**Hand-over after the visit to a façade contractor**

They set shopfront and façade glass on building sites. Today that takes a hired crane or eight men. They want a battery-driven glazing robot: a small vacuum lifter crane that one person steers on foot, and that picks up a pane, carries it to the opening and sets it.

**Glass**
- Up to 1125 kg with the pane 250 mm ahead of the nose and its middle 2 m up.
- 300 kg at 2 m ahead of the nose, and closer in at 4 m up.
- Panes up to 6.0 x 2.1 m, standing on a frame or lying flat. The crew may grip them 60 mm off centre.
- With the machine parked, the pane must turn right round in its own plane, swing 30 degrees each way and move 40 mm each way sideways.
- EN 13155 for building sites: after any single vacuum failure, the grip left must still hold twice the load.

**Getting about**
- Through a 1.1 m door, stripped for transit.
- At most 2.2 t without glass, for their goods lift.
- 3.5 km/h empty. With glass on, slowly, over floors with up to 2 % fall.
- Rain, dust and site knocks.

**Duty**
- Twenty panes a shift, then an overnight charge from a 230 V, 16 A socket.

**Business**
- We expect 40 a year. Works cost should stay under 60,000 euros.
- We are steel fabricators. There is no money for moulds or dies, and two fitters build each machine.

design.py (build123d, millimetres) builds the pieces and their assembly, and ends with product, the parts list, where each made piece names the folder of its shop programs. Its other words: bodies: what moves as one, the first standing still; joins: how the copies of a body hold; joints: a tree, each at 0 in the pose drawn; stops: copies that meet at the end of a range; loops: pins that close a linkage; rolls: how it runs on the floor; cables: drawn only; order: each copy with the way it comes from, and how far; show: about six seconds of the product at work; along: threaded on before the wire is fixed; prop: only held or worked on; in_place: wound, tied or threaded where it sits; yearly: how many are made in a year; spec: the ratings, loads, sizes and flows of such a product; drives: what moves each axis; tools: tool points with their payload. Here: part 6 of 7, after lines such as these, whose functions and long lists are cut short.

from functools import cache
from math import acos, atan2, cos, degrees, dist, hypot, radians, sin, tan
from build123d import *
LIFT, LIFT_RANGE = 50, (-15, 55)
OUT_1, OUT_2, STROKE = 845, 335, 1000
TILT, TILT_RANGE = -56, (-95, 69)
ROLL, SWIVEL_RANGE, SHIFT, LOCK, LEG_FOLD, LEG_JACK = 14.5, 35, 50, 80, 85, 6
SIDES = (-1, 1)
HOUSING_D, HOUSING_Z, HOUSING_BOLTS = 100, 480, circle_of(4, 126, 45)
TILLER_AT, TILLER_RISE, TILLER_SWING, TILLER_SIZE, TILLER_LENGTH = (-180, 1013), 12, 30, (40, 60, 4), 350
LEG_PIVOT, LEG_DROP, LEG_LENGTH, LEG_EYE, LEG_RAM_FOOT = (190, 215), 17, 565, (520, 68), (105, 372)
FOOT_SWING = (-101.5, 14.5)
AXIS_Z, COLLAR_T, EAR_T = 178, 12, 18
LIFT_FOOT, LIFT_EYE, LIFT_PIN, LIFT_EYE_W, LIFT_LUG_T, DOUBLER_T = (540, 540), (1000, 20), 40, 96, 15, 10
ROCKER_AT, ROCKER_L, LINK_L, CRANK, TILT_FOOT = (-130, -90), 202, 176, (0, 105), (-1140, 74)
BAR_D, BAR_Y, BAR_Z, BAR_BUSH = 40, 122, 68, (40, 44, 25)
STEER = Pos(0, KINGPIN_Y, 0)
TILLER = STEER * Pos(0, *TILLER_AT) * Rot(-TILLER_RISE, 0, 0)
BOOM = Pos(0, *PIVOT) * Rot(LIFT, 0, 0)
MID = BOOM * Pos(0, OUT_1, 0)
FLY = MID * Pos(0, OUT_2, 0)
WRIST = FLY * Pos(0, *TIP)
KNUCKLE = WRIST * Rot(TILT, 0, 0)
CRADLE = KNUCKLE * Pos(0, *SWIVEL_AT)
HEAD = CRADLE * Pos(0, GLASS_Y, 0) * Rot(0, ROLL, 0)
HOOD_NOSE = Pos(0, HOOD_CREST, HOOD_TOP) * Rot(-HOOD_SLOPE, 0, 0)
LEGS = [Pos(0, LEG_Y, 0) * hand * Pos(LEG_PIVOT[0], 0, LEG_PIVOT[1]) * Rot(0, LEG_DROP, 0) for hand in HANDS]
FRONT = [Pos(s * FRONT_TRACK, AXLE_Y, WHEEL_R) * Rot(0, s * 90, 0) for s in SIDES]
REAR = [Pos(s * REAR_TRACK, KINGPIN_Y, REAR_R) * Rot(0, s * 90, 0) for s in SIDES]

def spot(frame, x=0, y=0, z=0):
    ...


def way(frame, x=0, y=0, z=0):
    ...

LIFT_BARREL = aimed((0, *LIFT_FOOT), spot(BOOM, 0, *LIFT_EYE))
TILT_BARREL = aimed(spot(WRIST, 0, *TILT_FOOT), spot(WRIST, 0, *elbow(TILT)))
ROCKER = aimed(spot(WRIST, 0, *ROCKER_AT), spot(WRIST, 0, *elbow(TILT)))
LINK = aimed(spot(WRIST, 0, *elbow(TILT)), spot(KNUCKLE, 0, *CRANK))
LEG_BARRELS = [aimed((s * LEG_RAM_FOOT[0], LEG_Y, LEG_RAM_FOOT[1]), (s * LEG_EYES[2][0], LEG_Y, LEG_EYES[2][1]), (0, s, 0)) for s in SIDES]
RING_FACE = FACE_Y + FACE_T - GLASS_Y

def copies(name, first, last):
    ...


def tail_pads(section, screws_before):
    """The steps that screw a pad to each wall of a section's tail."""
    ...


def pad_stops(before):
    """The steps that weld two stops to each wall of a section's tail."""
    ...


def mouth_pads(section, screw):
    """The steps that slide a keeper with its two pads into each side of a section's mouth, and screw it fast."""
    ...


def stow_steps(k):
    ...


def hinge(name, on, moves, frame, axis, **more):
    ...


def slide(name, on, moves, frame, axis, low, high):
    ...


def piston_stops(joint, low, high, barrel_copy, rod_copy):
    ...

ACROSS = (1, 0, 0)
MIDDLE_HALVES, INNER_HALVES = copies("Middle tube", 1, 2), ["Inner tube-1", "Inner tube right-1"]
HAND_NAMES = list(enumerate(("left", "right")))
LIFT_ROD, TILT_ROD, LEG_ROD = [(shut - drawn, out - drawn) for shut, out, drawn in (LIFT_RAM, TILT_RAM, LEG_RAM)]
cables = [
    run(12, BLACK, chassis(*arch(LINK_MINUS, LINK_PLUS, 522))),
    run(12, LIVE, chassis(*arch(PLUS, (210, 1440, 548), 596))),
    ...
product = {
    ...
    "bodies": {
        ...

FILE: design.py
        "right leg": [
            "Leg tube-2", "Leg plate-3", "Leg plate-4", "Leg web-2", "Bush 25x25-3", "Bush 25x25-4", "Wide washer M10-7", "Wide washer M10-8", "Bolt M10x20-7", "Bolt M10x20-8",
            "Leg pin-3", "Leg pin-4", "Leg flag-7", "Leg flag-8", "Flag screw-7", "Flag screw-8",
        ],
        "left foot": ["Foot sole-1", "Foot lug-1", "Foot lug-2"],
        "right foot": ["Foot sole-2", "Foot lug-3", "Foot lug-4"],
        "left leg barrel": ["Leg barrel-1", *copies("Hose swivel", 1, 2), *copies("Port plug", 1, 2)],
        "right leg barrel": ["Leg barrel-2", *copies("Hose swivel", 3, 4), *copies("Port plug", 3, 4)],
        "left leg rod": ["Leg rod-1"],
        "right leg rod": ["Leg rod-2"],
        "steering": [
            "Lower bearing inner-1", "Upper bearing inner-1", "Kingpin-1", "Cross axle-1", "Set screw M12x35-1", "Support ring-1", "Steering flange-1", "Wide washer M16-1",
            "Bolt M16x35-1", "Post foot-1", "Post cheek-1", "Post cheek-2", "Post strap-1", "Tiller stop-1", "Tiller stop-2", "Post block-1", "Grommet 16x4-1",
            *copies("Cap screw M8x20", 1, 4), "Bolt M12x80-1", "Lock nut M12-1", *copies("Hub bearing inner", 1, 4), "Wide washer M12-1", "Wide washer M12-2", "Bolt M12x25-1",
            "Bolt M12x25-2", "Kingpin shim-1", "Hub spacer-1", "Hub spacer-2",
        ],
        "tiller": [
            "Tiller arm-1", "Tiller head-1", "Tiller grip-1", "Tiller grip-2", "Belly switch-1", "Stop button-1", *copies("Button screw M6x16", 1, 8), "Remote holder-1", *copies("Grip plate", 1, 2),
            "Button screw M4x8-1", "Button screw M4x8-2",
        ],
        "left front wheel": ["Drive hub-1", *copies("Bolt M12x25", 3, 7), "Front tyre-1", "Front rim-1"],
        "right front wheel": ["Drive hub-2", *copies("Bolt M12x25", 8, 12), "Front tyre-2", "Front rim-2"],
        "lift barrel": ["Lift barrel-1"],
        "lift rod": ["Lift rod-1"],
        "left rear wheel": ["Rear hub-1", "Hub bearing outer-1", "Hub bearing outer-2", *copies("Bolt M12x25", 13, 17), "Rear tyre-1", "Rear rim-1"],
        "right rear wheel": ["Rear hub-2", "Hub bearing outer-3", "Hub bearing outer-4", *copies("Bolt M12x25", 18, 22), "Rear tyre-2", "Rear rim-2"],
        "boom": [
            "Lock nut M6-2", "Lock nut M6-3", "Wide washer M16-4", "Bolt M16x35-4", "Button screw M6x16-13", "Button screw M6x16-14", "Outer tube-1", "Outer collar-1",
            "Heel cap-1", "Heel cheek-1", "Heel cheek-2", "Heel tube-1", "Doubler-1", "Lift lug-1", "Lift lug-2", *copies("Lifting eye", 1, 4), "Boom lug-1", "Boom lug-2",
            "Chain tray-1", "Chain cover-1", "Tray hanger-1", "Tray hanger-2", "Loop tray-1", "Bush 50x40-1", "Bush 50x40-2", *copies("Outer mouth pad", 1, 8),
            *copies("Button screw M6x10", 1, 4), "First rod-1", "Telescope pin-1", "Wide washer M10-13", "Bolt M10x20-13", "Boom sensor-1", "Button screw M5x10-1", "Button screw M5x10-2",
            "Lift pin-1", "Lift flag-1", "Flag screw-11", "Boom chain-1", "Loop chain-1", "Outer tube-2", "Heel frame-1", "Sensor pad-1", *copies("Cover post", 1, 3),
            *copies("Button screw M6x12", 10, 12), *copies("Outer keeper", 1, 4), *copies("Sunk screw M8x12", 1, 8),
        ],
        "middle": [
            "Button screw M6x16-15", *copies("Cap screw M10x30", 1, 8), "Middle tube-1", "Middle collar-1", *copies("Middle tail pad", 1, 4),
            *copies("Sunk screw M5x8", 1, 16), *copies("Sunk screw M8x10", 1, 8), *copies("Middle mouth pad", 1, 8), "Barrel saddle-1", "First barrel-1", "Second barrel-1",
            "Barrel clamp-1", "Cap screw M10x60-1", "Holding valve-1", "Holding valve-2", *copies("Cap screw M8x55", 1, 4), "Loop chain run-1", "Middle tube-2",
            "Collar rib-1", "Collar rib-2", *copies("Middle keeper", 1, 4), "Middle tail frame-1", *copies("Pad stop", 1, 8),
        ],
        "inner": [
            "Wide washer M10-9", "Wide washer M10-11", "Bolt M10x20-9", "Bolt M10x20-11", *copies("Sunk screw M5x8", 17, 32), "Inner tube-1", "Tip plate-1", "Tip plate-2",
            "Tip lug-1", "Tip lug-2", "Chain bracket-1", "Anchor pin-1", *copies("Inner tail pad", 1, 4), "Second rod-1", "Cap screw M8x55-5", "Cap screw M8x55-6",
            "Telescope pin-2", "Wide washer M10-14", "Bolt M10x20-14", "Boom chain run-1", "Button screw M6x12-1", "Bulkhead plug-1", "Bulkhead coupling-1", "Bulkhead coupling-2", "Wrist valves-1",
            "Tip pin-1", "Tip pin-2", "Wrist flag-1", "Wrist flag-2", "Flag screw-12", "Flag screw-13", "Inner tube right-1", "Anchor boss-1", "Anchor boss-2", "End washer-1",
            "Sunk screw M6x16-1", "Inner tail frame-1", *copies("Pad stop", 9, 16), "Grommet 50x6-1",
        ],
        "tilt barrel": ["Tilt barrel-1"],
        "tilt rod": ["Tilt rod-1"],
        "rocker": ["Wide washer M10-10", "Bolt M10x20-10", "Wrist tube-1", "Rocker-1", "Rocker-2", "Bush 30x30-1", "Bush 30x30-2", "Link pin-1", "Wrist flag-3", "Flag screw-14"],
        "link": ["Link-1", "Link-2", *copies("Bush 30x15", 1, 4)],
        "knuckle": [
            "Wide washer M10-12", "Bolt M10x20-12", "Wrist tube-2", "Bush 30x30-3", "Bush 30x30-4", "Link pin-2", "Knuckle cheek-1", "Knuckle cheek-2", "Knuckle seat-1",
            "Swivel actuator-1", *copies("Cap screw M12x35", 1, 4), "Seat dowel-1", "Seat dowel-2", "Wrist flag-4", "Flag screw-15",
        ],
        "cradle": [
            *copies("Wide washer M16", 5, 9), *copies("Bolt M16x35", 5, 9), "Swivel shaft-1", "Cradle bottom-1", "Cradle top-1", "Cradle end-1", "Cradle end-2", *copies("Swivel stop", 1, 2), "Swivel pin-1",
            *copies("Bolt M12x30", 1, 6), *copies("Dowel", 1, 4), "Shift rod-1", "Guide bar-1", "Guide bar-2", *copies("Sunk screw M12x40", 1, 2), *copies("Shift shim", 1, 2),
        ],
        "head": [
            *copies("Bolt M10x25", 5, 12), *copies("Lock nut M12", 2, 9), *copies("Standoff", 9, 16), "Output board-3", "Output board-4", *copies("Cap screw M3x6", 9, 16),
            "Board box-1", "Box lid-1", "Backup supply-1", *copies("Line tee", 1, 8), *copies("Line elbow", 1, 4), *copies("Lock boss", 1, 4),
            *copies("Button screw M6x10", 5, 14), "Top rail-1", "Frame side-1", "Frame side-2", "Bottom rail-1", "Head web-1", *copies("Arm socket", 1, 10),
            *copies("Slant socket", 1, 4), *copies("Frame eye", 1, 4), "Slew drive-1", "Vacuum tank-1", "Vacuum tank-2", "Vacuum pump-1",
            "Vacuum pump-2", "Vacuum block-1", "Vacuum block-2", "Horn-1", *copies("Cap screw M6x12", 1, 14), *copies("Quick coupling", 1, 12), "Left cover-1", "Green gauge-1",
            "Green ring-1", *copies("Button screw M3x6", 1, 6), "Dry sign-1", "Right cover-1", "Red gauge-1", "Red ring-1", "Cable gland-1", "Cable gland-2", "Gland nut-1",
            "Receiver-1", "Receiver plug-1", "Aerial-1", *copies("Button screw M4x12", 1, 8), *copies("Long arm", 1, 4), *copies("Short arm", 1, 4), *copies("Arm spacer", 1, 12),
            *copies("Bolt M12x90", 1, 20), *copies("Cup disc", 1, 12), *copies("Cup seal", 1, 12), *copies("Cup nipple", 1, 12), *copies("Cup spring", 1, 48),
            *copies("Cup spider", 1, 12), *copies("Shoulder screw", 1, 48), *copies("Cup spigot", 1, 12), *copies("Bush 30x15", 5, 16), *copies("Washer M8", 1, 48),
            *copies("Rail plug", 1, 2), *copies("Bolt M6x10", 1, 16), "Slip ring rotor-1", *copies("Cap screw M5x12", 15, 18), "Pane-1",
        ],
        "carriage": [
            *copies("Cap screw M12x35", 5, 12), "Slew ring-1", "Carriage face-1", "Carriage side-1", "Carriage side-2", *copies("Bush 40x25", 1, 4), "Plunger-1",
            "Shift barrel-1", "Slip ring housing-1", "Clip spacer-1", "Cable clip-1", "Cap screw M5x16-1",
        ],
    },
    # Welds are MAG fillets, TIG on the hood and drawn-arc on the earth stud. The boom's long seams take wire of the plate's strength. Plates that share a pin are welded on a mandrel.
    "joins": [
        ["Tub side-1", "Tub floor-1", "weld"], ["Tub side-2", "Tub floor-1", "weld"], ["Column cheek-1", "Column back-1", "weld"],
        ["Column cheek-2", "Column back-1", "weld"], ["Column cheek-1", "Column front-1", "weld"], ["Column cheek-2", "Column front-1", "weld"],
        ["Column cheek-3", "Column back-2", "weld"], ["Column cheek-4", "Column back-2", "weld"], ["Column cheek-3", "Column front-2", "weld"],
        ["Column cheek-4", "Column front-2", "weld"], ["Column cheek-1", "Tub floor-1", "weld"], ["Column cheek-2", "Tub floor-1", "weld"],
        ["Column cheek-3", "Tub floor-1", "weld"], ["Column cheek-4", "Tub floor-1", "weld"], ["Column cheek-1", "Column brace-1", "weld"],
        ["Column cheek-2", "Column brace-1", "weld"], ["Column cheek-3", "Column brace-1", "weld"], ["Column cheek-4", "Column brace-1", "weld"],
        ["Tub side-1", "Column brace-1", "weld"], ["Tub side-2", "Column brace-1", "weld"], ["Tub floor-1", "Column brace-1", "weld"], ["Tub side-1", "Bulkhead-1", "weld"],
        ["Tub side-2", "Bulkhead-1", "weld"], ["Column cheek-1", "Bulkhead-1", "weld"], ["Column cheek-2", "Bulkhead-1", "weld"], ["Column cheek-3", "Bulkhead-1", "weld"],
        ["Column cheek-4", "Bulkhead-1", "weld"], ["Spine plate-1", "Bulkhead-1", "weld"], ["Spine plate-2", "Bulkhead-1", "weld"],
        ["Spine plate-1", "Spine floor-1", "weld"], ["Spine plate-2", "Spine floor-1", "weld"], ["Spine plate-1", "Tail web-1", "weld"],
        ["Spine plate-2", "Tail web-1", "weld"], ["Spine plate-1", "Deck-1", "weld"], ["Spine plate-2", "Deck-1", "weld"], ["Column cheek-1", "Deck-1", "weld"],
        ["Column cheek-2", "Deck-1", "weld"], ["Column cheek-3", "Deck-1", "weld"], ["Column cheek-4", "Deck-1", "weld"], ["Tub side-1", "Nose plate-1", "weld"],
        ["Tub side-2", "Nose plate-1", "weld"], ["Nose web-1", "Nose plate-1", "weld"], ["Nose web-2", "Nose plate-1", "weld"], ["Nose web-1", "Nose bracket-1", "weld"],
        ["Nose web-2", "Nose bracket-1", "weld"], ["Left hose clamp-1", "Column cheek-1", "weld"], ["Right hose clamp-1", "Column cheek-3", "weld"],
        ["Earth stud-1", "Tub side-1", "weld"], ["Battery frame-1", "Floor slab-1", "weld"], ["Battery packing-1", "Battery frame-1", "glue"],
        *[[upright, "Floor slab-1", "weld"] for upright in copies("Shelf post", 1, 8)], ["Spirit level-1", "Deck-1", "glue"], ["Dry sign-1", "Left cover-1", "glue"],
        ["Leg plate-1", "Leg tube-1", "weld"], ["Leg plate-2", "Leg tube-1", "weld"], ["Leg plate-1", "Leg web-1", "weld"], ["Leg plate-2", "Leg web-1", "weld"],
        ["Bush 25x25-1", "Leg tube-1", "press"], ["Bush 25x25-2", "Leg tube-1", "press"], ["Foot lug-1", "Foot sole-1", "weld"], ["Foot lug-2", "Foot sole-1", "weld"],
        ["Leg plate-3", "Leg tube-2", "weld"], ["Leg plate-4", "Leg tube-2", "weld"], ["Leg plate-3", "Leg web-2", "weld"], ["Leg plate-4", "Leg web-2", "weld"],
        ["Bush 25x25-3", "Leg tube-2", "press"], ["Bush 25x25-4", "Leg tube-2", "press"], ["Foot lug-3", "Foot sole-2", "weld"], ["Foot lug-4", "Foot sole-2", "weld"],
        ["Lower bearing outer-1", "Kingpin housing-1", "press"], ["Upper bearing outer-1", "Kingpin housing-1", "press"], ["Lower bearing inner-1", "Kingpin-1", "press"],
        ["Post cheek-1", "Post foot-1", "weld"], ["Post cheek-2", "Post foot-1", "weld"], ["Post cheek-1", "Post strap-1", "weld"], ["Post cheek-2", "Post strap-1", "weld"],
        ["Post cheek-1", "Post block-1", "weld"], ["Post cheek-2", "Post block-1", "weld"], ["Tiller stop-1", "Post cheek-1", "weld"],
        ["Tiller stop-2", "Post cheek-1", "weld"], ["Tiller stop-1", "Post cheek-2", "weld"], ["Tiller stop-2", "Post cheek-2", "weld"],
        ["Stow plate-1", "Stow tube-1", "weld"], ["Stow plate-2", "Stow tube-2", "weld"], ["Stow plate-3", "Stow tube-3", "weld"], ["Stow plate-4", "Stow tube-4", "weld"],
        ["Stow plate-5", "Stow tube-5", "weld"], ["Stow plate-6", "Stow tube-6", "weld"], ["Stow plate-7", "Stow tube-7", "weld"], ["Stow plate-8", "Stow tube-8", "weld"],
        ["Hub bearing outer-1", "Rear hub-1", "press"], ["Hub bearing outer-2", "Rear hub-1", "press"], ["Hub bearing outer-3", "Rear hub-2", "press"],
        ["Hub bearing outer-4", "Rear hub-2", "press"], ["Lower seal-1", "Kingpin housing-1", "press"], ["Upper seal-1", "Kingpin housing-1", "press"],
        *[[*pair, "weld"] for pair in (copies("Outer tube", 1, 2), MIDDLE_HALVES, INNER_HALVES)],
        *[[frame, half, "weld"] for frame, pair in (("Middle tail frame-1", MIDDLE_HALVES), ("Inner tail frame-1", INNER_HALVES)) for half in pair],
        *[[f"Pad stop-{before + k + 1}", pair[k < 4], "weld"] for before, pair in ((0, MIDDLE_HALVES), (8, INNER_HALVES)) for k in range(8)],
        *[pair for k in range(1, 13) for pair in ([f"Cup spigot-{k}", f"Cup spider-{k}", "press"], [f"Bush 30x15-{k + 4}", f"Cup disc-{k}", "press"])],
        *[[f"{piece}-1", half, "weld"] for piece in ("Outer collar", "Heel frame", "Doubler", "Sensor pad") for half in copies("Outer tube", 1, 2)],
        *[[upright, "Outer tube-2", "weld"] for upright in copies("Cover post", 1, 3)],

        *[["Middle collar-1", other, "weld"] for other in MIDDLE_HALVES + copies("Collar rib", 1, 2)],
        *[[*pair, "weld"] for pair in zip(copies("Anchor boss", 1, 2), INNER_HALVES)], *[[peg, "Knuckle seat-1", "press"] for peg in copies("Seat dowel", 1, 2)],
        *[[peg, "Swivel actuator-1", "press"] for peg in copies("Seat dowel", 1, 2)], *[[peg, "Swivel shaft-1", "press"] for peg in copies("Dowel", 1, 4)],
        *[[bar, "Hood shell-1", "weld"] for bar in copies("Hatch bar", 1, 2)], ["Lock boss-1", "Right cover-1", "weld"], *[[boss, "Left cover-1", "weld"] for boss in copies("Lock boss", 2, 4)],
        ["Heel cheek-1", "Outer tube-1", "weld"], ["Heel cheek-2", "Outer tube-2", "weld"], ["Heel cheek-1", "Heel tube-1", "weld"],
        ["Heel cheek-2", "Heel tube-1", "weld"], ["Lift lug-1", "Doubler-1", "weld"], ["Lift lug-2", "Doubler-1", "weld"],
        ["Lifting eye-1", "Outer tube-1", "weld"], ["Lifting eye-2", "Outer tube-2", "weld"], ["Lifting eye-3", "Outer tube-1", "weld"],
        ["Lifting eye-4", "Outer tube-2", "weld"], ["Boom lug-1", "Outer tube-1", "weld"], ["Boom lug-2", "Outer tube-1", "weld"], ["Chain tray-1", "Outer tube-2", "weld"],
        ["Tray hanger-1", "Outer tube-1", "weld"], ["Tray hanger-2", "Outer tube-1", "weld"],
        ["Loop tray-1", "Tray hanger-1", "weld"], ["Loop tray-1", "Tray hanger-2", "weld"], ["Bush 50x40-1", "Heel tube-1", "press"],
        ["Bush 50x40-2", "Heel tube-1", "press"], ["Tip plate-1", "Inner tube-1", "weld"],
        ["Tip plate-2", "Inner tube right-1", "weld"], ["Tip lug-1", "Tip plate-1", "weld"], ["Tip lug-2", "Tip plate-1", "weld"], ["Chain bracket-1", "Tip plate-2", "weld"],
        ["First barrel-1", "Barrel clamp-1", "clamp"], ["Second barrel-1", "Barrel clamp-1", "clamp"],
        ["First barrel-1", "Barrel saddle-1", "clamp"], ["Second barrel-1", "Barrel saddle-1", "clamp"], ["Hood sill-1", "Hood front-1", "weld"],
        ["Hood nose-1", "Hood shell-1", "weld"], ["Hood end-1", "Hood shell-1", "weld"], ["Hood end-2", "Hood shell-1", "weld"], ["Mudguard-1", "Hood shell-1", "weld"],
        ["Mudguard-2", "Hood shell-1", "weld"], ["Hood nose-1", "Hood front-1", "weld"], ["Rocker-1", "Wrist tube-1", "weld"], ["Rocker-2", "Wrist tube-1", "weld"],
        ["Bush 30x30-1", "Wrist tube-1", "press"], ["Bush 30x30-2", "Wrist tube-1", "press"], ["Bush 30x15-1", "Link-1", "press"], ["Bush 30x15-2", "Link-1", "press"],
        ["Bush 30x15-3", "Link-2", "press"], ["Bush 30x15-4", "Link-2", "press"], ["Knuckle cheek-1", "Wrist tube-2", "weld"], ["Knuckle cheek-2", "Wrist tube-2", "weld"],
        ["Knuckle seat-1", "Knuckle cheek-1", "weld"], ["Knuckle seat-1", "Knuckle cheek-2", "weld"], ["Bush 30x30-3", "Wrist tube-2", "press"],
        ["Bush 30x30-4", "Wrist tube-2", "press"], ["Cradle end-1", "Cradle bottom-1", "weld"], ["Cradle end-2", "Cradle bottom-1", "weld"],
        ["Cradle end-1", "Cradle top-1", "weld"], ["Cradle end-2", "Cradle top-1", "weld"], *[[bar, "Cradle top-1", "weld"] for bar in copies("Swivel stop", 1, 2)], ["Dowel-1", "Cradle bottom-1", "press"], ["Dowel-2", "Cradle bottom-1", "press"],
        ["Dowel-3", "Cradle bottom-1", "press"], ["Dowel-4", "Cradle bottom-1", "press"], ["Frame side-1", "Top rail-1", "weld"], ["Frame side-2", "Top rail-1", "weld"],
        ["Frame side-1", "Bottom rail-1", "weld"], ["Frame side-2", "Bottom rail-1", "weld"], ["Top rail-1", "Head web-1", "weld"], ["Bottom rail-1", "Head web-1", "weld"],
        ["Frame side-1", "Head web-1", "weld"], ["Frame side-2", "Head web-1", "weld"], ["Arm socket-1", "Frame side-2", "weld"], ["Arm socket-2", "Frame side-1", "weld"],
        ["Arm socket-3", "Frame side-1", "weld"], ["Arm socket-4", "Frame side-2", "weld"], ["Arm socket-5", "Top rail-1", "weld"], ["Arm socket-6", "Top rail-1", "weld"],
        ["Arm socket-7", "Bottom rail-1", "weld"], ["Arm socket-8", "Bottom rail-1", "weld"], ["Arm socket-9", "Top rail-1", "weld"],
        ["Arm socket-10", "Bottom rail-1", "weld"], ["Slant socket-1", "Arm socket-5", "weld"], ["Slant socket-2", "Arm socket-6", "weld"],
        ["Slant socket-3", "Arm socket-7", "weld"], ["Slant socket-4", "Arm socket-8", "weld"], ["Frame eye-1", "Arm socket-1", "weld"],
        ["Frame eye-2", "Arm socket-2", "weld"], ["Frame eye-3", "Arm socket-3", "weld"], ["Frame eye-4", "Arm socket-4", "weld"],
        ["Carriage side-1", "Carriage face-1", "weld"], ["Carriage side-2", "Carriage face-1", "weld"], ["Bush 40x25-1", "Carriage side-1", "press"],
        ["Bush 40x25-2", "Carriage side-1", "press"], ["Bush 40x25-3", "Carriage side-2", "press"], ["Bush 40x25-4", "Carriage side-2", "press"],
        ["Arm spacer-1", "Long arm-1", "weld"], ["Arm spacer-2", "Long arm-1", "weld"], ["Arm spacer-3", "Long arm-2", "weld"], ["Arm spacer-4", "Long arm-2", "weld"],
        ["Arm spacer-5", "Long arm-3", "weld"], ["Arm spacer-6", "Long arm-3", "weld"], ["Arm spacer-7", "Long arm-4", "weld"], ["Arm spacer-8", "Long arm-4", "weld"],
        ["Arm spacer-9", "Short arm-1", "weld"], ["Arm spacer-10", "Short arm-2", "weld"], ["Arm spacer-11", "Short arm-3", "weld"], ["Arm spacer-12", "Short arm-4", "weld"],
        ["Cup seal-1", "Cup disc-1", "snap"], ["Cup seal-2", "Cup disc-2", "snap"], ["Cup seal-3", "Cup disc-3", "snap"], ["Cup seal-4", "Cup disc-4", "snap"],
        ["Cup seal-5", "Cup disc-5", "snap"], ["Cup seal-6", "Cup disc-6", "snap"], ["Cup seal-7", "Cup disc-7", "snap"], ["Cup seal-8", "Cup disc-8", "snap"],
        ["Cup seal-9", "Cup disc-9", "snap"], ["Cup seal-10", "Cup disc-10", "snap"], ["Cup seal-11", "Cup disc-11", "snap"], ["Cup seal-12", "Cup disc-12", "snap"],
    ],
    "joints": [
        *[hinge(f"{side} drive", "frame", f"{side} front wheel", FRONT[k], ACROSS) for k, side in HAND_NAMES],
        hinge("steer", "frame", "steering", STEER * Pos(0, 0, HOUSING_Z), (0, 0, 1), range=[-LOCK, LOCK]),
        *[hinge(f"{side} rear wheel", "steering", f"{side} rear wheel", REAR[k], ACROSS) for k, side in HAND_NAMES],
        hinge("tiller", "steering", "tiller", TILLER, (-1, 0, 0), range=[0, TILLER_SWING], holds_by="hand"),
        hinge("lift", "frame", "boom", BOOM, ACROSS, range=[a - LIFT for a in LIFT_RANGE]),
        hinge("lift barrel", "frame", "lift barrel", LIFT_BARREL, ACROSS),
        slide("lift rod", "lift barrel", "lift rod", LIFT_BARREL, way(LIFT_BARREL, z=1), *LIFT_ROD),
        slide("telescope 1", "boom", "middle", MID * Pos(0, 0, AXIS_Z), way(BOOM, y=1), -OUT_1, STROKE - OUT_1),
        slide("telescope 2", "middle", "inner", FLY * Pos(0, 0, AXIS_Z), way(BOOM, y=1), -OUT_2, STROKE - OUT_2),
        hinge("tilt", "inner", "knuckle", WRIST, ACROSS, range=[a - TILT for a in TILT_RANGE]),
        hinge("rocker", "inner", "rocker", ROCKER, ACROSS),
        hinge("link", "rocker", "link", LINK, ACROSS),
        hinge("tilt barrel", "inner", "tilt barrel", TILT_BARREL, ACROSS),
        slide("tilt rod", "tilt barrel", "tilt rod", TILT_BARREL, way(TILT_BARREL, z=1), *TILT_ROD),
        hinge("swivel", "knuckle", "cradle", CRADLE, way(CRADLE, z=1), range=[-SWIVEL_RANGE, SWIVEL_RANGE]),
        slide("shift", "cradle", "carriage", CRADLE * Pos(0, BAR_Y, 0), ACROSS, -SHIFT, SHIFT),
        hinge("rotate", "carriage", "head", HEAD * Pos(0, RING_FACE, 0), way(HEAD, y=1), range=[-180 - ROLL, 180 - ROLL]),
        # A foot hangs free on its pin, and the ground sets it
        *[joint for k, side in HAND_NAMES for joint in (
            hinge(f"{side} stabiliser", "frame", f"{side} leg", LEGS[k], way(LEGS[k], y=-1), range=[-LEG_JACK, LEG_FOLD]),
            hinge(f"{side} foot", f"{side} leg", f"{side} foot", LEGS[k] * Pos(LEG_LENGTH, 0, 0), way(LEGS[k], y=1), range=list(FOOT_SWING), holds_by="load", after={f"{side} stabiliser": LEG_DROP}),
            hinge(f"{side} leg barrel", "frame", f"{side} leg barrel", LEG_BARRELS[k], (0, 1, 0)),
            slide(f"{side} leg rod", f"{side} leg barrel", f"{side} leg rod", LEG_BARRELS[k], way(LEG_BARRELS[k], z=1), *LEG_ROD))],
    ],
    "loops": [
        {"between": ["lift rod", "boom"], "at": spot(BOOM, 0, *LIFT_EYE), "axis": ACROSS},
        {"between": ["link", "knuckle"], "at": spot(KNUCKLE, 0, *CRANK), "axis": ACROSS},
        {"between": ["tilt rod", "rocker"], "at": spot(LINK), "axis": ACROSS},
        *[{"between": [f"{side} leg rod", f"{side} leg"], "at": spot(LEGS[k], LEG_EYE[0], 0, LEG_EYE[1]), "axis": (0, 1, 0)} for k, side in HAND_NAMES],
    ],
    "stops": [
        {"joint": "steer", "at": -LOCK, "between": ["Steering flange-1", "Cap screw M10x10-1"]},
        {"joint": "steer", "at": LOCK, "between": ["Steering flange-1", "Cap screw M10x10-2"]},
        {"joint": "tiller", "at": 0, "between": ["Tiller arm-1", "Tiller stop-1"]},
        {"joint": "tiller", "at": TILLER_SWING, "between": ["Tiller arm-1", "Tiller stop-2"]},
        *[{"joint": f"{side} foot", "at": end, "between": [f"Foot sole-{k + 1}", f"Leg plate-{2 * k + 1}"]} for k, side in HAND_NAMES for end in FOOT_SWING],
        *piston_stops("telescope 1", -OUT_1, STROKE - OUT_1, "First barrel-1", "First rod-1"),
        *piston_stops("telescope 2", -OUT_2, STROKE - OUT_2, "Second barrel-1", "Second rod-1"),
        *piston_stops("shift", -SHIFT, SHIFT, "Shift barrel-1", "Shift rod-1"),
        *[{"joint": "swivel", "at": -s * SWIVEL_RANGE, "between": [f"Swivel stop-{k + 1}", "Swivel actuator-1"]} for k, s in enumerate(SIDES)],
    ],
    # Cylinders: rated at 200 bar, peak at the relief valve's 220. The lift is given with the boom level and falls to 38700 Nm at the top; the stabilisers with the feet on the floor.
    # The telescopes are given pulling, and push 56000 N. The tilt is given at its weakest with the pane upright; it has 10100 Nm at best, 4450 at 95 deg down and 3000 at 69 up.
    # The tilt cylinder pushes 140 kN at the relief valve's pressure and, fully out, buckles at 450. Under the rated load the stabilisers' cylinders stay below 170 bar.
    # "brake" on a cylinder is its holding valve, and on the slewing drive its self-locking worm
    "drives": [
        *[{"joint": f"{side} drive", "by": [f"Wheel drive-{k + 1}", f"Drive hub-{k + 1}"], "rated": 300, "peak": 900, "speed": 280, "brake": True} for k, side in HAND_NAMES],
        {"joint": "lift", "by": ["Lift barrel-1", "Lift rod-1"], "rated": 70000, "peak": 83000, "speed": 3, "brake": True},
        {"joint": "telescope 1", "by": ["First barrel-1", "First rod-1"], "rated": 42000, "peak": 46000, "speed": 60, "brake": True},
        {"joint": "telescope 2", "by": ["Second barrel-1", "Second rod-1"], "rated": 42000, "peak": 46000, "speed": 60, "brake": True},
        {"joint": "tilt", "by": ["Tilt barrel-1", "Tilt rod-1"], "rated": 7400, "peak": 8100, "speed": 5, "brake": True},
        {"joint": "swivel", "by": ["Swivel actuator-1", "Swivel shaft-1"], "rated": 4200, "peak": 4600, "speed": 5, "brake": True},
        {"joint": "shift", "by": ["Shift barrel-1", "Shift rod-1"], "rated": 22000, "peak": 24000, "speed": 10, "brake": True},
        {"joint": "rotate", "by": ["Slew drive-1", "Slew ring-1"], "rated": 900, "peak": 1500, "speed": 8, "brake": True},
        *[{"joint": f"{side} stabiliser", "by": [f"Leg barrel-{k + 1}", f"Leg rod-{k + 1}"], "rated": 8700, "peak": 9600, "speed": 12, "brake": True} for k, side in HAND_NAMES],
    ],
    # On its feet the load limiter allows 1125 kg at 320 ahead of the nose and up to 2400 high, falling to 330 kg at full stroke. It stops a loaded pane from tilting back past overhead.
    # The boom sensor reads each stage's stroke. The inner stage never stands further out than the middle one: a valve section is shut where its stage would break that order.
    # A foot counts as down while its leg's switch is closed and its load pin reads over 5 kN. Unless both are down, the chart for the wheels holds, and outside that chart the legs can't be raised.
    # On the wheels: half the tipping load about the front axle (120 kg at level full stroke), with the head at most 2100 high. At any swivel, shift and lock it then stands 9 deg of slope forward and 7 sideways.
    # The slope sensor stops the wheel drives at 3 deg. Full speed is given only empty, retracted and low; otherwise it creeps at 0.25 m/s, on ramps of 0.3 m/s2. A brake stop downhill would overturn it from 0.6 m/s.
    # Either circuit's six cups hold 22.3 kN in shear, twice the payload, at friction 0.5 and the 0.8 bar where the horn starts.
    "tools": [{"on": "Cup seal-1", "at": spot(HEAD), "payload_kg": 1125}],
    "rolls": {"along": [0, 1, 0], "wheels": [["left drive", "Front tyre-1"], ["right drive", "Front tyre-2"], ["left rear wheel", "Rear tyre-1"], ["right rear wheel", "Rear tyre-2"]]},
    "cables": cables,
    "order": [
        {"put": ["Tub floor-1"]},
        {"put": ["Tub side-1"], "from": [-1, 0, 0], "travel": 100},
        {"put": ["Tub side-2"], "from": [1, 0, 0], "travel": 100},
        {"group": "left column leg", "steps": [
            {"put": ["Column cheek-1"]},
            {"put": ["Column back-1"], "from": [-1, 0, 0], "travel": 100},
            {"put": ["Column front-1"], "from": [-1, 0, 0], "travel": 100},
            {"put": ["Column cheek-2"], "from": [-1, 0, 0], "travel": 100},
        ]},
        {"put": ["@left column leg"], "from": [0, 0, 1], "travel": 400},
        {"group": "right column leg", "steps": [
            {"put": ["Column cheek-3"]},
            {"put": ["Column back-2"], "from": [1, 0, 0], "travel": 100},
            {"put": ["Column front-2"], "from": [1, 0, 0], "travel": 100},
            {"put": ["Column cheek-4"], "from": [1, 0, 0], "travel": 100},
        ]},
        {"put": ["@right column leg"], "from": [0, 0, 1], "travel": 400},
        {"put": ["Column brace-1"], "from": [0, 0, 1], "travel": 400},
        {"put": ["Bulkhead-1"], "from": [0, -1, 0], "travel": 300},
        {"put": ["Spine plate-1", "Spine plate-2"], "from": [0, -1, 0], "travel": 100},
        {"put": ["Spine floor-1"], "from": [0, 0, -1], "travel": 100},
        {"put": ["Tail web-1"], "from": [0, -1, 0], "travel": 100},
        {"put": ["Deck-1"], "from": [0, -1, 0], "travel": 500},
        {"put": ["Nose plate-1"], "from": [0, 1, 0], "travel": 100},
        {"put": ["Nose web-1"], "from": [0, 1, 0], "travel": 100},
        {"put": ["Nose web-2"], "from": [0, 1, 0], "travel": 100},
        {"put": ["Nose bracket-1"], "from": [0, 1, 0], "travel": 100},
        {"put": ["Left hose clamp-1"], "from": [1, 0, 0], "travel": 30},
        {"put": ["Right hose clamp-1"], "from": [-1, 0, 0], "travel": 30},
        {"put": ["Earth stud-1"], "from": [1, 0, 0], "travel": 30},
        {"put": ["Earth lug-1"], "from": [1, 0, 0], "travel": 30},
        {"put": ["Lock nut M6-1"], "from": [1, 0, 0], "travel": 30},
        {"put": ["Grommet 30x10-1"], "from": [0, 0, 1], "travel": 25},
        {"put": ["Grommet 30x10-2"], "from": [0, 1, 0], "travel": 25},
        {"group": "ballast", "steps": [
            {"put": ["Floor slab-1"]},
            {"put": ["Battery frame-1", *copies("Shelf post", 1, 8)], "from": [0, 0, 1], "travel": 30},
        ]},
        {"put": ["@ballast"], "from": [0, 0, 1], "travel": 320},
        {"put": copies("Bolt M10x50", 1, 4), "from": [0, 0, 1], "travel": 65},
        {"put": ["Corner block-1"], "from": [-1, 0, 0], "travel": 220},
        {"put": ["Corner block-2"], "from": [1, 0, 0], "travel": 220},
        {"put": ["Lashing ring-1"], "from": [-1, 0, 0], "travel": 30},
        {"put": ["Lashing ring-2"], "from": [1, 0, 0], "travel": 30},
        {"put": ["Washer M16-1"], "from": [-1, 0, 0], "travel": 30},
        {"put": ["Washer M16-2"], "from": [1, 0, 0], "travel": 30},
        {"put": ["Bolt M16x220-1", "Bolt M16x220-2"], "from": [-1, 0, 0], "travel": 235},
        {"put": ["Bolt M16x220-3", "Bolt M16x220-4"], "from": [1, 0, 0], "travel": 235},
        {"put": ["Tail cover-1"], "from": [0, -1, 0], "travel": 100},
        {"put": copies("Button screw M8x16", 1, 4), "from": [0, -1, 0], "travel": 31},
        {"put": copies("Button screw M8x16", 5, 6), "from": [-1, 0, 0], "travel": 31},
        {"put": copies("Button screw M8x16", 7, 8), "from": [1, 0, 0], "travel": 31},
        {"put": ["Spirit level-1"], "from": [0, 0, 1], "travel": 30},
        {"group": "left leg", "steps": [
            {"put": ["Leg tube-1"]},
            {"put": ["Leg plate-1"], "from": way(LEGS[0], y=-1), "travel": 30},
            {"put": ["Leg web-1"], "from": way(LEGS[0], z=1), "travel": 60},
            {"put": ["Leg plate-2"], "from": way(LEGS[0], y=1), "travel": 30},
            {"put": ["Bush 25x25-1"], "from": way(LEGS[0], y=-1), "travel": 40},
            {"put": ["Bush 25x25-2"], "from": way(LEGS[0], y=1), "travel": 40},
        ]},
        {"put": ["@left leg"], "from": [-1, 0, 0], "travel": 200},
        {"group": "left foot", "steps": [
            {"put": ["Foot sole-1"]},
            {"put": ["Foot lug-1", "Foot lug-2"], "from": [0, 0, 1], "travel": 30},
        ]},
        {"put": ["@left foot"], "from": [0, 0, -1], "travel": 90},
        {"put": ["Leg barrel-1", "Leg rod-1"], "from": [0, 0, 1], "travel": 250},
        {"group": "right leg", "steps": [
            {"put": ["Leg tube-2"]},
            {"put": ["Leg plate-3"], "from": way(LEGS[1], y=-1), "travel": 30},
            {"put": ["Leg web-2"], "from": way(LEGS[1], z=1), "travel": 60},
            {"put": ["Leg plate-4"], "from": way(LEGS[1], y=1), "travel": 30},
            {"put": ["Bush 25x25-3"], "from": way(LEGS[1], y=-1), "travel": 40},
            {"put": ["Bush 25x25-4"], "from": way(LEGS[1], y=1), "travel": 40},
        ]},
        {"put": ["@right leg"], "from": [1, 0, 0], "travel": 200},
        {"group": "right foot", "steps": [
            {"put": ["Foot sole-2"]},
            {"put": ["Foot lug-3", "Foot lug-4"], "from": [0, 0, 1], "travel": 30},
        ]},
        {"put": ["@right foot"], "from": [0, 0, -1], "travel": 90},
        {"put": ["Leg barrel-2", "Leg rod-2"], "from": [0, 0, 1], "travel": 250},
        {"put": copies("Nose pin", 1, 2), "from": [0, 1, 0], "travel": 131},
        {"put": copies("Leg flag", 1, 2), "from": [0, 1, 0], "travel": 20},
        {"put": copies("Flag screw", 1, 2), "from": [0, 1, 0], "travel": 31},
        {"put": copies("Wide washer M10", 1, 2), "from": [0, -1, 0], "travel": 20},
        {"put": copies("Bolt M10x20", 1, 2), "from": [0, -1, 0], "travel": 45},
        {"put": copies("Load pin", 1, 2), "from": [0, -1, 0], "travel": 131},
        {"put": copies("Leg flag", 3, 4), "from": [0, -1, 0], "travel": 35},
        {"put": copies("Flag screw", 3, 4), "from": [0, -1, 0], "travel": 31},
        {"put": copies("Wide washer M10", 3, 4), "from": [0, 1, 0], "travel": 20},
        {"put": copies("Bolt M10x20", 3, 4), "from": [0, 1, 0], "travel": 45},
        {"put": copies("Hose swivel", 1, 4) + copies("Leg switch", 1, 2), "from": [0, -1, 0], "travel": 60},
        {"put": copies("Port plug", 1, 4), "from": [0, 1, 0], "travel": 45},
        {"put": ["Leg pin-1", "Leg pin-2"], "from": way(LEGS[0], y=1), "travel": 87},
        {"put": copies("Leg flag", 5, 6), "from": way(LEGS[0], y=1), "travel": 20},
        {"put": copies("Flag screw", 5, 6), "from": way(LEGS[0], y=1), "travel": 31},
        {"put": ["Wide washer M10-5", "Wide washer M10-6"], "from": way(LEGS[0], y=-1), "travel": 20},
        {"put": ["Bolt M10x20-5", "Bolt M10x20-6"], "from": way(LEGS[0], y=-1), "travel": 45},
        {"put": ["Leg pin-3", "Leg pin-4"], "from": way(LEGS[1], y=1), "travel": 87},
        {"put": copies("Leg flag", 7, 8), "from": way(LEGS[1], y=1), "travel": 20},
        {"put": copies("Flag screw", 7, 8), "from": way(LEGS[1], y=1), "travel": 31},
        {"put": ["Wide washer M10-7", "Wide washer M10-8"], "from": way(LEGS[1], y=-1), "travel": 20},
        {"put": ["Bolt M10x20-7", "Bolt M10x20-8"], "from": way(LEGS[1], y=-1), "travel": 45},
        {"put": ["Kingpin housing-1"], "from": [0, 0, -1], "travel": 270},
        {"put": copies("Bolt M10x25", 1, 4), "from": way(STEER, z=-1), "travel": 40},
        {"put": ["Lower bearing inner-1", "Lower bearing outer-1"], "from": [0, 0, -1], "travel": 40},
        {"put": ["Lower seal-1"], "from": [0, 0, -1], "travel": 20},
        {"put": ["Upper bearing inner-1", "Upper bearing outer-1"], "from": [0, 0, 1], "travel": 50},
        {"put": ["Upper seal-1"], "from": [0, 0, 1], "travel": 20},
        {"group": "kingpin", "steps": [
            {"put": ["Kingpin-1"]},
            {"put": ["Cross axle-1"], "from": [1, 0, 0], "travel": 200},
            {"put": ["Set screw M12x35-1"], "from": way(STEER, z=-1), "travel": 50},
        ]},
        {"put": ["@kingpin"], "from": [0, 0, -1], "travel": 290},
        {"put": ["Support ring-1"], "from": [0, 0, 1], "travel": 45},
        {"put": ["Cap screw M10x10-1", "Cap screw M10x10-2"], "from": [0, 0, 1], "travel": 25},
        {"put": ["Steering flange-1"], "from": [0, 0, 1], "travel": 30},
        {"put": ["Kingpin shim-1"], "from": [0, 0, 1], "travel": 20},
        {"put": ["Wide washer M16-1"], "from": [0, 0, 1], "travel": 30},
        {"put": ["Bolt M16x35-1"], "from": way(STEER, z=1), "travel": 50},
        {"group": "tiller post", "steps": [
            {"put": ["Post foot-1"]},
            {"put": ["Post cheek-1"], "from": [0, 0, 1], "travel": 100},
            {"put": ["Post strap-1"], "from": [1, 0, 0], "travel": 100},
            {"put": ["Tiller stop-1", "Tiller stop-2"], "from": [1, 0, 0], "travel": 100},
            {"put": ["Post cheek-2"], "from": [1, 0, 0], "travel": 100},
            {"put": ["Post block-1"], "from": [0, -1, 0], "travel": 40},
        ]},
        {"put": ["@tiller post"], "from": [0, 0, 1], "travel": 40},
        {"put": ["Grommet 16x4-1"], "from": [0, 1, 0], "travel": 25},
        {"put": copies("Cap screw M8x20", 1, 4), "from": way(STEER, z=1), "travel": 35},
        {"group": "tiller", "steps": [
            {"put": ["Tiller arm-1"]},
            {"put": ["Tiller head-1", "Tiller grip-1", "Tiller grip-2", "Belly switch-1", "Stop button-1"], "from": way(TILLER, y=-1), "travel": 100},
            {"put": ["Grip plate-1"], "from": way(TILLER, x=-1), "travel": 20},
            {"put": copies("Button screw M6x16", 1, 4), "from": way(TILLER, x=-1), "travel": 31},
            {"put": ["Grip plate-2"], "from": way(TILLER, x=1), "travel": 20},
            {"put": copies("Button screw M6x16", 5, 8), "from": way(TILLER, x=1), "travel": 31},
            {"put": ["Remote holder-1"], "from": way(TILLER, z=1), "travel": 30},
            {"put": ["Button screw M4x8-1", "Button screw M4x8-2"], "from": way(TILLER, z=1), "travel": 23},
        ]},
        {"put": ["@tiller"], "from": way(TILLER, y=-1), "travel": 150},
        {"put": ["Bolt M12x80-1"], "from": way(STEER, x=-1), "travel": 95},
        {"put": ["Lock nut M12-1"], "from": [1, 0, 0], "travel": 30},
        {"put": ["Wheel drive-1", "Drive hub-1"], "from": [-1, 0, 0], "travel": 270},
        {"put": copies("Cap screw M10x25", 1, 6), "path": [[292, 0, 0], [0, 0, 500]]},
        {"put": ["Wheel drive-2", "Drive hub-2"], "from": [1, 0, 0], "travel": 270},
        {"put": copies("Cap screw M10x25", 7, 12), "path": [[-292, 0, 0], [0, 0, 500]]},
        {"put": ["Battery packing-1"], "from": [0, 0, 1], "travel": 30},
        *[{"put": [f"Battery-{k}"], "from": [0, 0, 1], "travel": 280} for k in (1, 2)],
        {"put": ["Battery bar-1"], "from": [0, 0, 1], "travel": 100},
        {"put": ["Bolt M10x250-1", "Bolt M10x250-2"], "from": [0, 0, 1], "travel": 265},
        {"put": ["Power pack-1"], "from": [0, 0, 1], "travel": 280},
        {"put": copies("Cap screw M10x25", 13, 16), "from": [0, 0, 1], "travel": 40},
        {"put": ["Slope sensor-1"], "from": [0, 0, 1], "travel": 280},
        {"put": copies("Cap screw M6x16", 1, 2), "from": [0, 0, 1], "travel": 31},
        {"put": ["Valve bridge-1"], "from": [0, 0, 1], "travel": 100},
        {"put": copies("Bolt M8x20", 1, 4), "from": [0, 0, 1], "travel": 35},
        {"put": ["Valve bank-1"], "from": [0, 0, 1], "travel": 100},
        {"put": copies("Cap screw M8x16", 1, 4), "from": [0, 0, 1], "travel": 31},
        {"put": ["Charging inlet-1"], "from": [-1, 0, 0], "travel": 60},
        {"put": ["Isolator-1", "Power lamp-1"], "from": [1, 0, 0], "travel": 60},
        {"put": copies("Button screw M6x16", 9, 10), "from": [-1, 0, 0], "travel": 31},
        {"put": copies("Button screw M6x16", 11, 12), "from": [1, 0, 0], "travel": 31},
        {"put": ["Shelf-1"], "from": [0, 0, 1], "travel": 100},
        {"put": copies("Bolt M8x16", 1, 4), "from": [0, 0, 1], "travel": 31},
        {"put": ["Traction controller-1", "Charger-1", "Contactor-1", "Main fuse-1", "Branch fuses-1"], "from": [0, 0, 1], "travel": 100},
        {"put": copies("Cap screw M5x12", 1, 14), "from": [0, 0, 1], "travel": 27},
        {"put": copies("Standoff", 1, 8), "from": [0, 0, 1], "travel": 30},
        {"put": ["Output board-1", "Output board-2"], "from": [0, 0, 1], "travel": 30},
        {"put": copies("Cap screw M3x6", 1, 8), "from": [0, 0, 1], "travel": 21},
        {"put": ["Lift barrel-1", "Lift rod-1"], "from": way(LIFT_BARREL, z=1), "travel": 900},
        {"put": ["Column pin-1"], "from": [-1, 0, 0], "travel": 415},
        {"put": ["Column flag-1"], "from": [-1, 0, 0], "travel": 20},
        {"put": ["Flag screw-9"], "from": [-1, 0, 0], "travel": 31},
        {"put": ["Wide washer M16-2"], "from": [1, 0, 0], "travel": 20},
        {"put": ["Bolt M16x35-2"], "from": [1, 0, 0], "travel": 45},
        *[step for k in range(1, 9) for step in stow_steps(k)],
        {"put": copies("Bolt M8x16", 5, 12), "from": [-1, 0, 0], "travel": 31},
        {"put": copies("Bolt M8x16", 13, 20), "from": [1, 0, 0], "travel": 31},
        {"put": copies("Stow knob", 1, 4), "from": [-1, 0, 0], "travel": 25},
        {"put": copies("Stow knob", 5, 8), "from": [1, 0, 0], "travel": 25},
        {"group": "left rear hub", "steps": [
            {"put": ["Rear hub-1"]},
            {"put": ["Hub bearing inner-1", "Hub bearing outer-1"], "from": [1, 0, 0], "travel": 30},
            {"put": ["Hub spacer-1"], "from": [-1, 0, 0], "travel": 80},
            {"put": ["Hub bearing inner-2", "Hub bearing outer-2"], "from": [-1, 0, 0], "travel": 30},
        ]},
        {"put": ["@left rear hub"], "from": [-1, 0, 0], "travel": 110},
        {"group": "right rear hub", "steps": [
            {"put": ["Rear hub-2"]},
            {"put": ["Hub bearing inner-3", "Hub bearing outer-3"], "from": [-1, 0, 0], "travel": 30},
            {"put": ["Hub spacer-2"], "from": [1, 0, 0], "travel": 80},
            {"put": ["Hub bearing inner-4", "Hub bearing outer-4"], "from": [1, 0, 0], "travel": 30},
        ]},
        {"put": ["@right rear hub"], "from": [1, 0, 0], "travel": 110},
        {"put": ["Wide washer M12-1"], "from": [-1, 0, 0], "travel": 30},
        {"put": ["Wide washer M12-2"], "from": [1, 0, 0], "travel": 30},
        {"put": ["Bolt M12x25-1"], "from": [-1, 0, 0], "travel": 40},
        {"put": ["Bolt M12x25-2"], "from": [1, 0, 0], "travel": 40},
        {"put": ["Front tyre-1", "Front rim-1"], "from": [-1, 0, 0], "travel": 200},
        {"put": copies("Bolt M12x25", 3, 7), "from": [-1, 0, 0], "travel": 80},
        {"put": ["Front tyre-2", "Front rim-2"], "from": [1, 0, 0], "travel": 200},
        {"put": copies("Bolt M12x25", 8, 12), "from": [1, 0, 0], "travel": 80},
        {"put": ["Rear tyre-1", "Rear rim-1"], "from": [-1, 0, 0], "travel": 200},
        {"put": copies("Bolt M12x25", 13, 17), "from": [-1, 0, 0], "travel": 80},
        {"put": ["Rear tyre-2", "Rear rim-2"], "from": [1, 0, 0], "travel": 200},
        {"put": copies("Bolt M12x25", 18, 22), "from": [1, 0, 0], "travel": 80},
        {"group": "boom", "steps": [
            {"put": ["Outer tube-1"]},
            {"put": ["Outer tube-2"], "from": [1, 0, 0], "travel": 30},
            {"put": ["Outer collar-1"], "from": way(BOOM, y=1), "travel": 30},
            {"put": ["Heel frame-1"], "from": way(BOOM, y=-1), "travel": 30},
            {"put": ["Heel cheek-1"], "from": [-1, 0, 0], "travel": 40},
            {"put": ["Heel cheek-2"], "from": [1, 0, 0], "travel": 40},
            {"put": ["Heel tube-1"], "from": [1, 0, 0], "travel": 220},
            {"put": ["Doubler-1", "Sensor pad-1"], "from": way(BOOM, z=-1), "travel": 30},
            {"put": ["Lift lug-1", "Lift lug-2"], "from": way(BOOM, z=-1), "travel": 30},
            {"put": copies("Lifting eye", 1, 4), "from": way(BOOM, z=1), "travel": 30},
            {"put": ["Boom lug-1", "Boom lug-2"], "from": [-1, 0, 0], "travel": 30},
            {"put": ["Chain tray-1", *copies("Cover post", 1, 3)], "from": [1, 0, 0], "travel": 30},
            {"put": ["Tray hanger-1", "Tray hanger-2"], "from": [-1, 0, 0], "travel": 30},
            {"put": ["Loop tray-1"], "from": [-1, 0, 0], "travel": 120},
            {"put": ["Bush 50x40-1"], "from": [-1, 0, 0], "travel": 50},
            {"put": ["Bush 50x40-2"], "from": [1, 0, 0], "travel": 50},
            {"group": "middle section", "steps": [
                {"put": ["Middle tube-1"]},
                {"put": ["Middle tube-2"], "from": [1, 0, 0], "travel": 30},
                {"put": ["Middle collar-1"], "from": way(BOOM, y=1), "travel": 30},
                {"put": ["Collar rib-1", "Collar rib-2"], "from": way(BOOM, y=1), "travel": 30},
                {"put": ["Middle tail frame-1"], "from": way(BOOM, y=-1), "travel": 60},
                *pad_stops(0),
                *tail_pads("Middle", 0),
            ]},
            {"put": ["@middle section"], "from": way(BOOM, y=1), "travel": 630},
            *mouth_pads("Outer", "Sunk screw M8x12"),
            {"group": "inner section", "steps": [
                {"put": ["Inner tube-1"]},
                {"put": ["Inner tube right-1"], "from": [1, 0, 0], "travel": 30},
                {"put": ["Inner tail frame-1"], "from": way(BOOM, y=-1), "travel": 60},
                *pad_stops(8),
                {"put": ["Anchor boss-1"], "from": [-1, 0, 0], "travel": 40},
                {"put": ["Anchor boss-2"], "from": [1, 0, 0], "travel": 40},
                {"put": ["Tip plate-1"], "from": [-1, 0, 0], "travel": 40},
                {"put": ["Tip plate-2"], "from": [1, 0, 0], "travel": 40},
                {"put": ["Tip lug-1", "Tip lug-2"], "from": [-1, 0, 0], "travel": 30},
                {"put": ["Chain bracket-1"], "from": [1, 0, 0], "travel": 30},
                {"put": ["Tilt barrel-1", "Tilt rod-1"], "from": way(BOOM, y=1), "travel": 1220},
                {"put": ["Anchor pin-1"], "from": [-1, 0, 0], "travel": 130},
                {"put": ["End washer-1"], "from": [1, 0, 0], "travel": 20},
                {"put": ["Sunk screw M6x16-1"], "from": [1, 0, 0], "travel": 31},
                {"put": ["Grommet 50x6-1"], "from": way(BOOM, z=-1), "travel": 20},
                *tail_pads("Inner", 16),
            ]},
            {"put": ["@inner section"], "from": way(BOOM, y=1), "travel": 1210},
            *mouth_pads("Middle", "Sunk screw M8x10"),
            {"group": "telescope cylinders", "steps": [
                {"put": ["Barrel saddle-1"]},
                {"put": ["First barrel-1", "First rod-1"], "from": [-1, 0, 0], "travel": 100},
                {"put": ["Second barrel-1", "Second rod-1"], "from": [-1, 0, 0], "travel": 100},
                {"put": ["Barrel clamp-1"], "from": [-1, 0, 0], "travel": 100},
                {"put": ["Cap screw M10x60-1"], "from": way(MID, x=-1), "travel": 75},
                {"put": ["Holding valve-1", "Holding valve-2"], "from": [-1, 0, 0], "travel": 30},
                {"put": copies("Cap screw M8x55", 1, 4), "from": way(MID, x=-1), "travel": 70},
            ]},
            {"put": ["@telescope cylinders"], "from": [-1, 0, 0], "travel": 150},
            {"put": copies("Cap screw M10x30", 1, 8), "from": way(MID, y=1), "travel": 45},
            {"put": copies("Telescope pin", 1, 2), "from": way(BOOM, z=1), "travel": 65},
            {"put": copies("Wide washer M10", 13, 14), "from": way(BOOM, z=-1), "travel": 20},
            {"put": copies("Bolt M10x20", 13, 14), "from": way(BOOM, z=-1), "travel": 35},
            {"put": ["Heel cap-1"], "from": way(BOOM, y=-1), "travel": 30},
            {"put": copies("Button screw M6x10", 1, 4), "from": way(BOOM, y=-1), "travel": 25},
            {"put": ["Boom sensor-1"], "from": way(BOOM, z=-1), "travel": 30},
            {"put": ["Button screw M5x10-1", "Button screw M5x10-2"], "from": way(BOOM, z=-1), "travel": 25},
        ]},
        {"put": ["@boom"], "from": way(BOOM, z=1), "travel": 200},
        {"put": ["Column pin-2"], "from": [-1, 0, 0], "travel": 415},
        {"put": ["Column flag-2"], "from": [-1, 0, 0], "travel": 20},
        {"put": ["Flag screw-10"], "from": [-1, 0, 0], "travel": 31},
        {"put": ["Wide washer M16-3"], "from": [1, 0, 0], "travel": 20},
        {"put": ["Bolt M16x35-3"], "from": [1, 0, 0], "travel": 45},
        {"put": ["Lift pin-1"], "from": way(BOOM, x=-1), "travel": 143},
        {"put": ["Lift flag-1"], "from": [-1, 0, 0], "travel": 20},
        {"put": ["Flag screw-11"], "from": [-1, 0, 0], "travel": 31},
        {"put": ["Wide washer M16-4"], "from": way(BOOM, x=1), "travel": 20},
        {"put": ["Bolt M16x35-4"], "from": way(BOOM, x=1), "travel": 45},
        {"put": ["Boom chain-1", "Boom chain run-1"], "in_place": "threaded"},
        {"put": ["Button screw M6x16-13"], "path": [way(BOOM, z=65), way(BOOM, x=300)]},
        {"put": ["Lock nut M6-2"], "from": way(BOOM, z=-1), "travel": 20},
        {"put": ["Loop chain-1", "Loop chain run-1"], "in_place": "threaded"},
        {"put": ["Button screw M6x16-14"], "path": [way(BOOM, z=65), way(BOOM, x=-300)]},
        {"put": ["Lock nut M6-3"], "from": way(BOOM, z=-1), "travel": 20},
        {"put": ["Button screw M6x12-1"], "from": way(FLY, z=1), "travel": 27},
        {"put": ["Button screw M6x16-15"], "from": way(MID, z=-1), "travel": 31},
        {"put": ["Chain cover-1"], "from": way(BOOM, z=1), "travel": 40},
        {"put": copies("Button screw M6x12", 10, 12), "from": way(BOOM, z=1), "travel": 27},
        {"group": "hood", "steps": [
            {"put": ["Hood shell-1"]},
            {"put": copies("Hatch bar", 1, 2), "from": [0, 0, -1], "travel": 20},
            {"put": ["Hood nose-1"], "from": way(HOOD_NOSE, z=1), "travel": 100},
            {"put": ["Hood front-1"], "from": [0, 1, 0], "travel": 100},
            {"put": ["Hood sill-1"], "from": [0, 1, 0], "travel": 100},
            {"put": ["Hood end-1", "Hood end-2"], "from": [0, -1, 0], "travel": 100},
            {"put": ["Mudguard-1"], "from": [-1, 0, 0], "travel": 100},
            {"put": ["Mudguard-2"], "from": [1, 0, 0], "travel": 100},
        ]},
        {"put": ["@hood"], "path": [[0, 0, 80], [0, 1800, 0]]},
        {"put": copies("Button screw M6x12", 2, 5), "from": [-1, 0, 0], "travel": 27},
        {"put": copies("Button screw M6x12", 6, 9), "from": [1, 0, 0], "travel": 27},
        {"put": ["Hood hatch-1"], "from": [0, 0, 1], "travel": 30},
        {"put": copies("Button screw M5x10", 3, 8), "from": [0, 0, 1], "travel": 25},
        {"put": ["Bulkhead plug-1", "Bulkhead coupling-1", "Bulkhead coupling-2"], "from": way(BOOM, y=1), "travel": 40},
        {"put": ["Wrist valves-1"], "from": [1, 0, 0], "travel": 40},
        {"put": ["Cap screw M8x55-5", "Cap screw M8x55-6"], "from": way(WRIST, x=1), "travel": 70},
        {"group": "rocker", "steps": [
            {"put": ["Wrist tube-1"]},
            {"put": ["Rocker-1"], "from": [-1, 0, 0], "travel": 40},
            {"put": ["Rocker-2"], "from": [1, 0, 0], "travel": 40},
            {"put": ["Bush 30x30-1"], "from": [-1, 0, 0], "travel": 40},
            {"put": ["Bush 30x30-2"], "from": [1, 0, 0], "travel": 40},
        ]},
        {"put": ["@rocker"], "from": way(BOOM, y=1), "travel": 220},
        {"put": ["Tip pin-1"], "from": way(WRIST, x=-1), "travel": 157},
        {"put": ["Wrist flag-1"], "from": [-1, 0, 0], "travel": 20},
        {"put": ["Flag screw-12"], "from": [-1, 0, 0], "travel": 31},

        {"put": ["Wide washer M10-9"], "from": way(WRIST, x=1), "travel": 20},
        {"put": ["Bolt M10x20-9"], "from": way(WRIST, x=1), "travel": 45},
        {"group": "left link", "steps": [
            {"put": ["Link-1"]},
            {"put": ["Bush 30x15-1", "Bush 30x15-2"], "from": [-1, 0, 0], "travel": 25},
        ]},
        {"put": ["@left link"], "from": way(BOOM, z=1), "travel": 100},
        {"group": "right link", "steps": [
            {"put": ["Link-2"]},
            {"put": ["Bush 30x15-3", "Bush 30x15-4"], "from": [1, 0, 0], "travel": 25},
        ]},
        {"put": ["@right link"], "from": way(BOOM, z=1), "travel": 100},
        {"put": ["Link pin-1"], "from": way(ROCKER, x=-1), "travel": 103},
        {"put": ["Wrist flag-3"], "from": [-1, 0, 0], "travel": 20},
        {"put": ["Flag screw-14"], "from": [-1, 0, 0], "travel": 31},
        {"put": ["Wide washer M10-10"], "from": way(ROCKER, x=1), "travel": 20},
        {"put": ["Bolt M10x20-10"], "from": way(ROCKER, x=1), "travel": 45},
        {"group": "knuckle", "steps": [
            {"put": ["Wrist tube-2"]},
            {"put": ["Knuckle cheek-1"], "from": [-1, 0, 0], "travel": 40},
            {"put": ["Knuckle cheek-2"], "from": [1, 0, 0], "travel": 40},
            {"put": ["Knuckle seat-1"], "from": way(KNUCKLE, y=1), "travel": 30},
            {"put": ["Bush 30x30-3"], "from": [-1, 0, 0], "travel": 40},
            {"put": ["Bush 30x30-4"], "from": [1, 0, 0], "travel": 40},
            {"put": ["Swivel actuator-1", "Swivel shaft-1"], "from": way(KNUCKLE, y=1), "travel": 30},
            {"put": copies("Cap screw M12x35", 1, 4), "from": way(KNUCKLE, y=-1), "travel": 50},
            {"put": ["Seat dowel-1", "Seat dowel-2"], "from": way(KNUCKLE, y=-1), "travel": 50},
        ]},
        {"put": ["@knuckle"], "from": way(KNUCKLE, y=1), "travel": 150},
        {"put": ["Tip pin-2"], "from": way(WRIST, x=-1), "travel": 157},
        {"put": ["Wrist flag-2"], "from": [-1, 0, 0], "travel": 20},
        {"put": ["Flag screw-13"], "from": [-1, 0, 0], "travel": 31},
        {"put": ["Wide washer M10-11"], "from": way(WRIST, x=1), "travel": 20},
        {"put": ["Bolt M10x20-11"], "from": way(WRIST, x=1), "travel": 45},
        {"put": ["Link pin-2"], "from": way(KNUCKLE, x=-1), "travel": 103},
        {"put": ["Wrist flag-4"], "from": [-1, 0, 0], "travel": 20},
        {"put": ["Flag screw-15"], "from": [-1, 0, 0], "travel": 31},
        {"put": ["Wide washer M10-12"], "from": way(KNUCKLE, x=1), "travel": 20},
        {"put": ["Bolt M10x20-12"], "from": way(KNUCKLE, x=1), "travel": 45},
        {"group": "cradle", "steps": [
            {"put": ["Cradle bottom-1"]},
            {"put": ["Cradle end-1", "Cradle end-2"], "from": way(CRADLE, z=1), "travel": 30},
            {"put": ["Cradle top-1"], "from": way(CRADLE, z=1), "travel": 30},
            {"put": copies("Swivel stop", 1, 2), "from": way(CRADLE, z=-1), "travel": 40},
        ]},
        {"put": ["@cradle"], "from": way(CRADLE, y=1), "travel": 140},
        {"put": ["Swivel pin-1"], "from": way(CRADLE, z=1), "travel": 265},
        {"put": ["Wide washer M16-5"], "from": way(CRADLE, z=-1), "travel": 20},
        {"put": ["Bolt M16x35-5"], "from": way(CRADLE, z=-1), "travel": 45},
        {"put": copies("Bolt M12x30", 1, 6), "path": [way(CRADLE, z=-60), way(CRADLE, y=400)]},
        {"put": copies("Dowel", 1, 4), "from": way(CRADLE, z=-1), "travel": 40},
        {"group": "head", "steps": [
            {"put": ["Top rail-1"]},
            {"put": ["Frame side-1"], "from": way(HEAD, x=-1), "travel": 60},
            {"put": ["Frame side-2"], "from": way(HEAD, x=1), "travel": 60},
            {"put": ["Bottom rail-1"], "from": way(HEAD, z=-1), "travel": 60},
            {"put": ["Head web-1"], "from": way(HEAD, y=1), "travel": 40},
            {"put": copies("Arm socket", 1, 10), "from": way(HEAD, y=-1), "travel": 140},
            {"put": copies("Slant socket", 1, 4), "from": way(HEAD, y=-1), "travel": 140},
            {"put": copies("Frame eye", 1, 4), "from": way(HEAD, y=-1), "travel": 140},
            {"put": copies("Quick coupling", 1, 6) + copies("Rail plug", 1, 2), "from": way(HEAD, z=1), "travel": 60},
            {"put": copies("Quick coupling", 7, 12), "from": way(HEAD, z=-1), "travel": 60},
            {"put": copies("Line tee", 1, 4) + copies("Line elbow", 1, 2), "from": way(HEAD, z=-1), "travel": 20},
            {"put": copies("Line tee", 5, 8) + copies("Line elbow", 3, 4), "from": way(HEAD, z=1), "travel": 20},
            {"put": ["Slew drive-1", "Slew ring-1"], "from": way(HEAD, y=-1), "travel": 130},
            {"put": copies("Bolt M10x25", 5, 12), "from": way(HEAD, y=1), "travel": 40},
            {"put": ["Cable gland-1"], "from": way(HEAD, y=-1), "travel": 130},
            {"put": ["Vacuum tank-1", "Vacuum tank-2", "Vacuum pump-1", "Vacuum pump-2", "Vacuum block-1", "Vacuum block-2", "Horn-1", "Backup supply-1", "Board box-1"], "from": way(HEAD, y=-1), "travel": 130},
            {"put": copies("Cap screw M6x12", 1, 14), "from": way(HEAD, y=-1), "travel": 27},
            {"put": copies("Standoff", 9, 16), "from": way(HEAD, y=-1), "travel": 50},
            {"put": ["Output board-3", "Output board-4"], "from": way(HEAD, y=-1), "travel": 120},
            {"put": copies("Cap screw M3x6", 9, 16), "from": way(HEAD, y=-1), "travel": 40},
            {"put": ["Box lid-1"], "from": way(HEAD, y=-1), "travel": 80},
            {"put": copies("Button screw M4x12", 1, 4), "from": way(HEAD, y=-1), "travel": 27},
            {"group": "left cover", "steps": [
                {"put": ["Left cover-1"]},
                {"put": copies("Lock boss", 2, 4), "from": way(HEAD, y=-1), "travel": 20},
                {"put": ["Green gauge-1", "Green ring-1"], "from": way(HEAD, y=-1), "travel": 40},
                {"put": copies("Button screw M3x6", 1, 3), "from": way(HEAD, y=-1), "travel": 21},
                {"put": ["Dry sign-1"], "from": way(HEAD, y=-1), "travel": 20},
            ]},
            {"put": ["@left cover"], "from": way(HEAD, y=-1), "travel": 60},
            {"group": "right cover", "steps": [
                {"put": ["Right cover-1"]},
                {"put": ["Lock boss-1"], "from": way(HEAD, y=-1), "travel": 20},
                {"put": ["Red gauge-1", "Red ring-1"], "from": way(HEAD, y=-1), "travel": 40},
                {"put": copies("Button screw M3x6", 4, 6), "from": way(HEAD, y=-1), "travel": 21},
                {"put": ["Cable gland-2"], "from": way(HEAD, y=-1), "travel": 30},
                {"put": ["Gland nut-1"], "from": way(HEAD, y=1), "travel": 20},
                {"put": ["Receiver-1", "Receiver plug-1", "Aerial-1"], "from": way(HEAD, y=-1), "travel": 40},
                {"put": copies("Button screw M4x12", 5, 8), "from": way(HEAD, y=1), "travel": 27},
            ]},
            {"put": ["@right cover"], "from": way(HEAD, y=-1), "travel": 60},
            {"put": copies("Button screw M6x10", 5, 14), "from": way(HEAD, y=-1), "travel": 25},
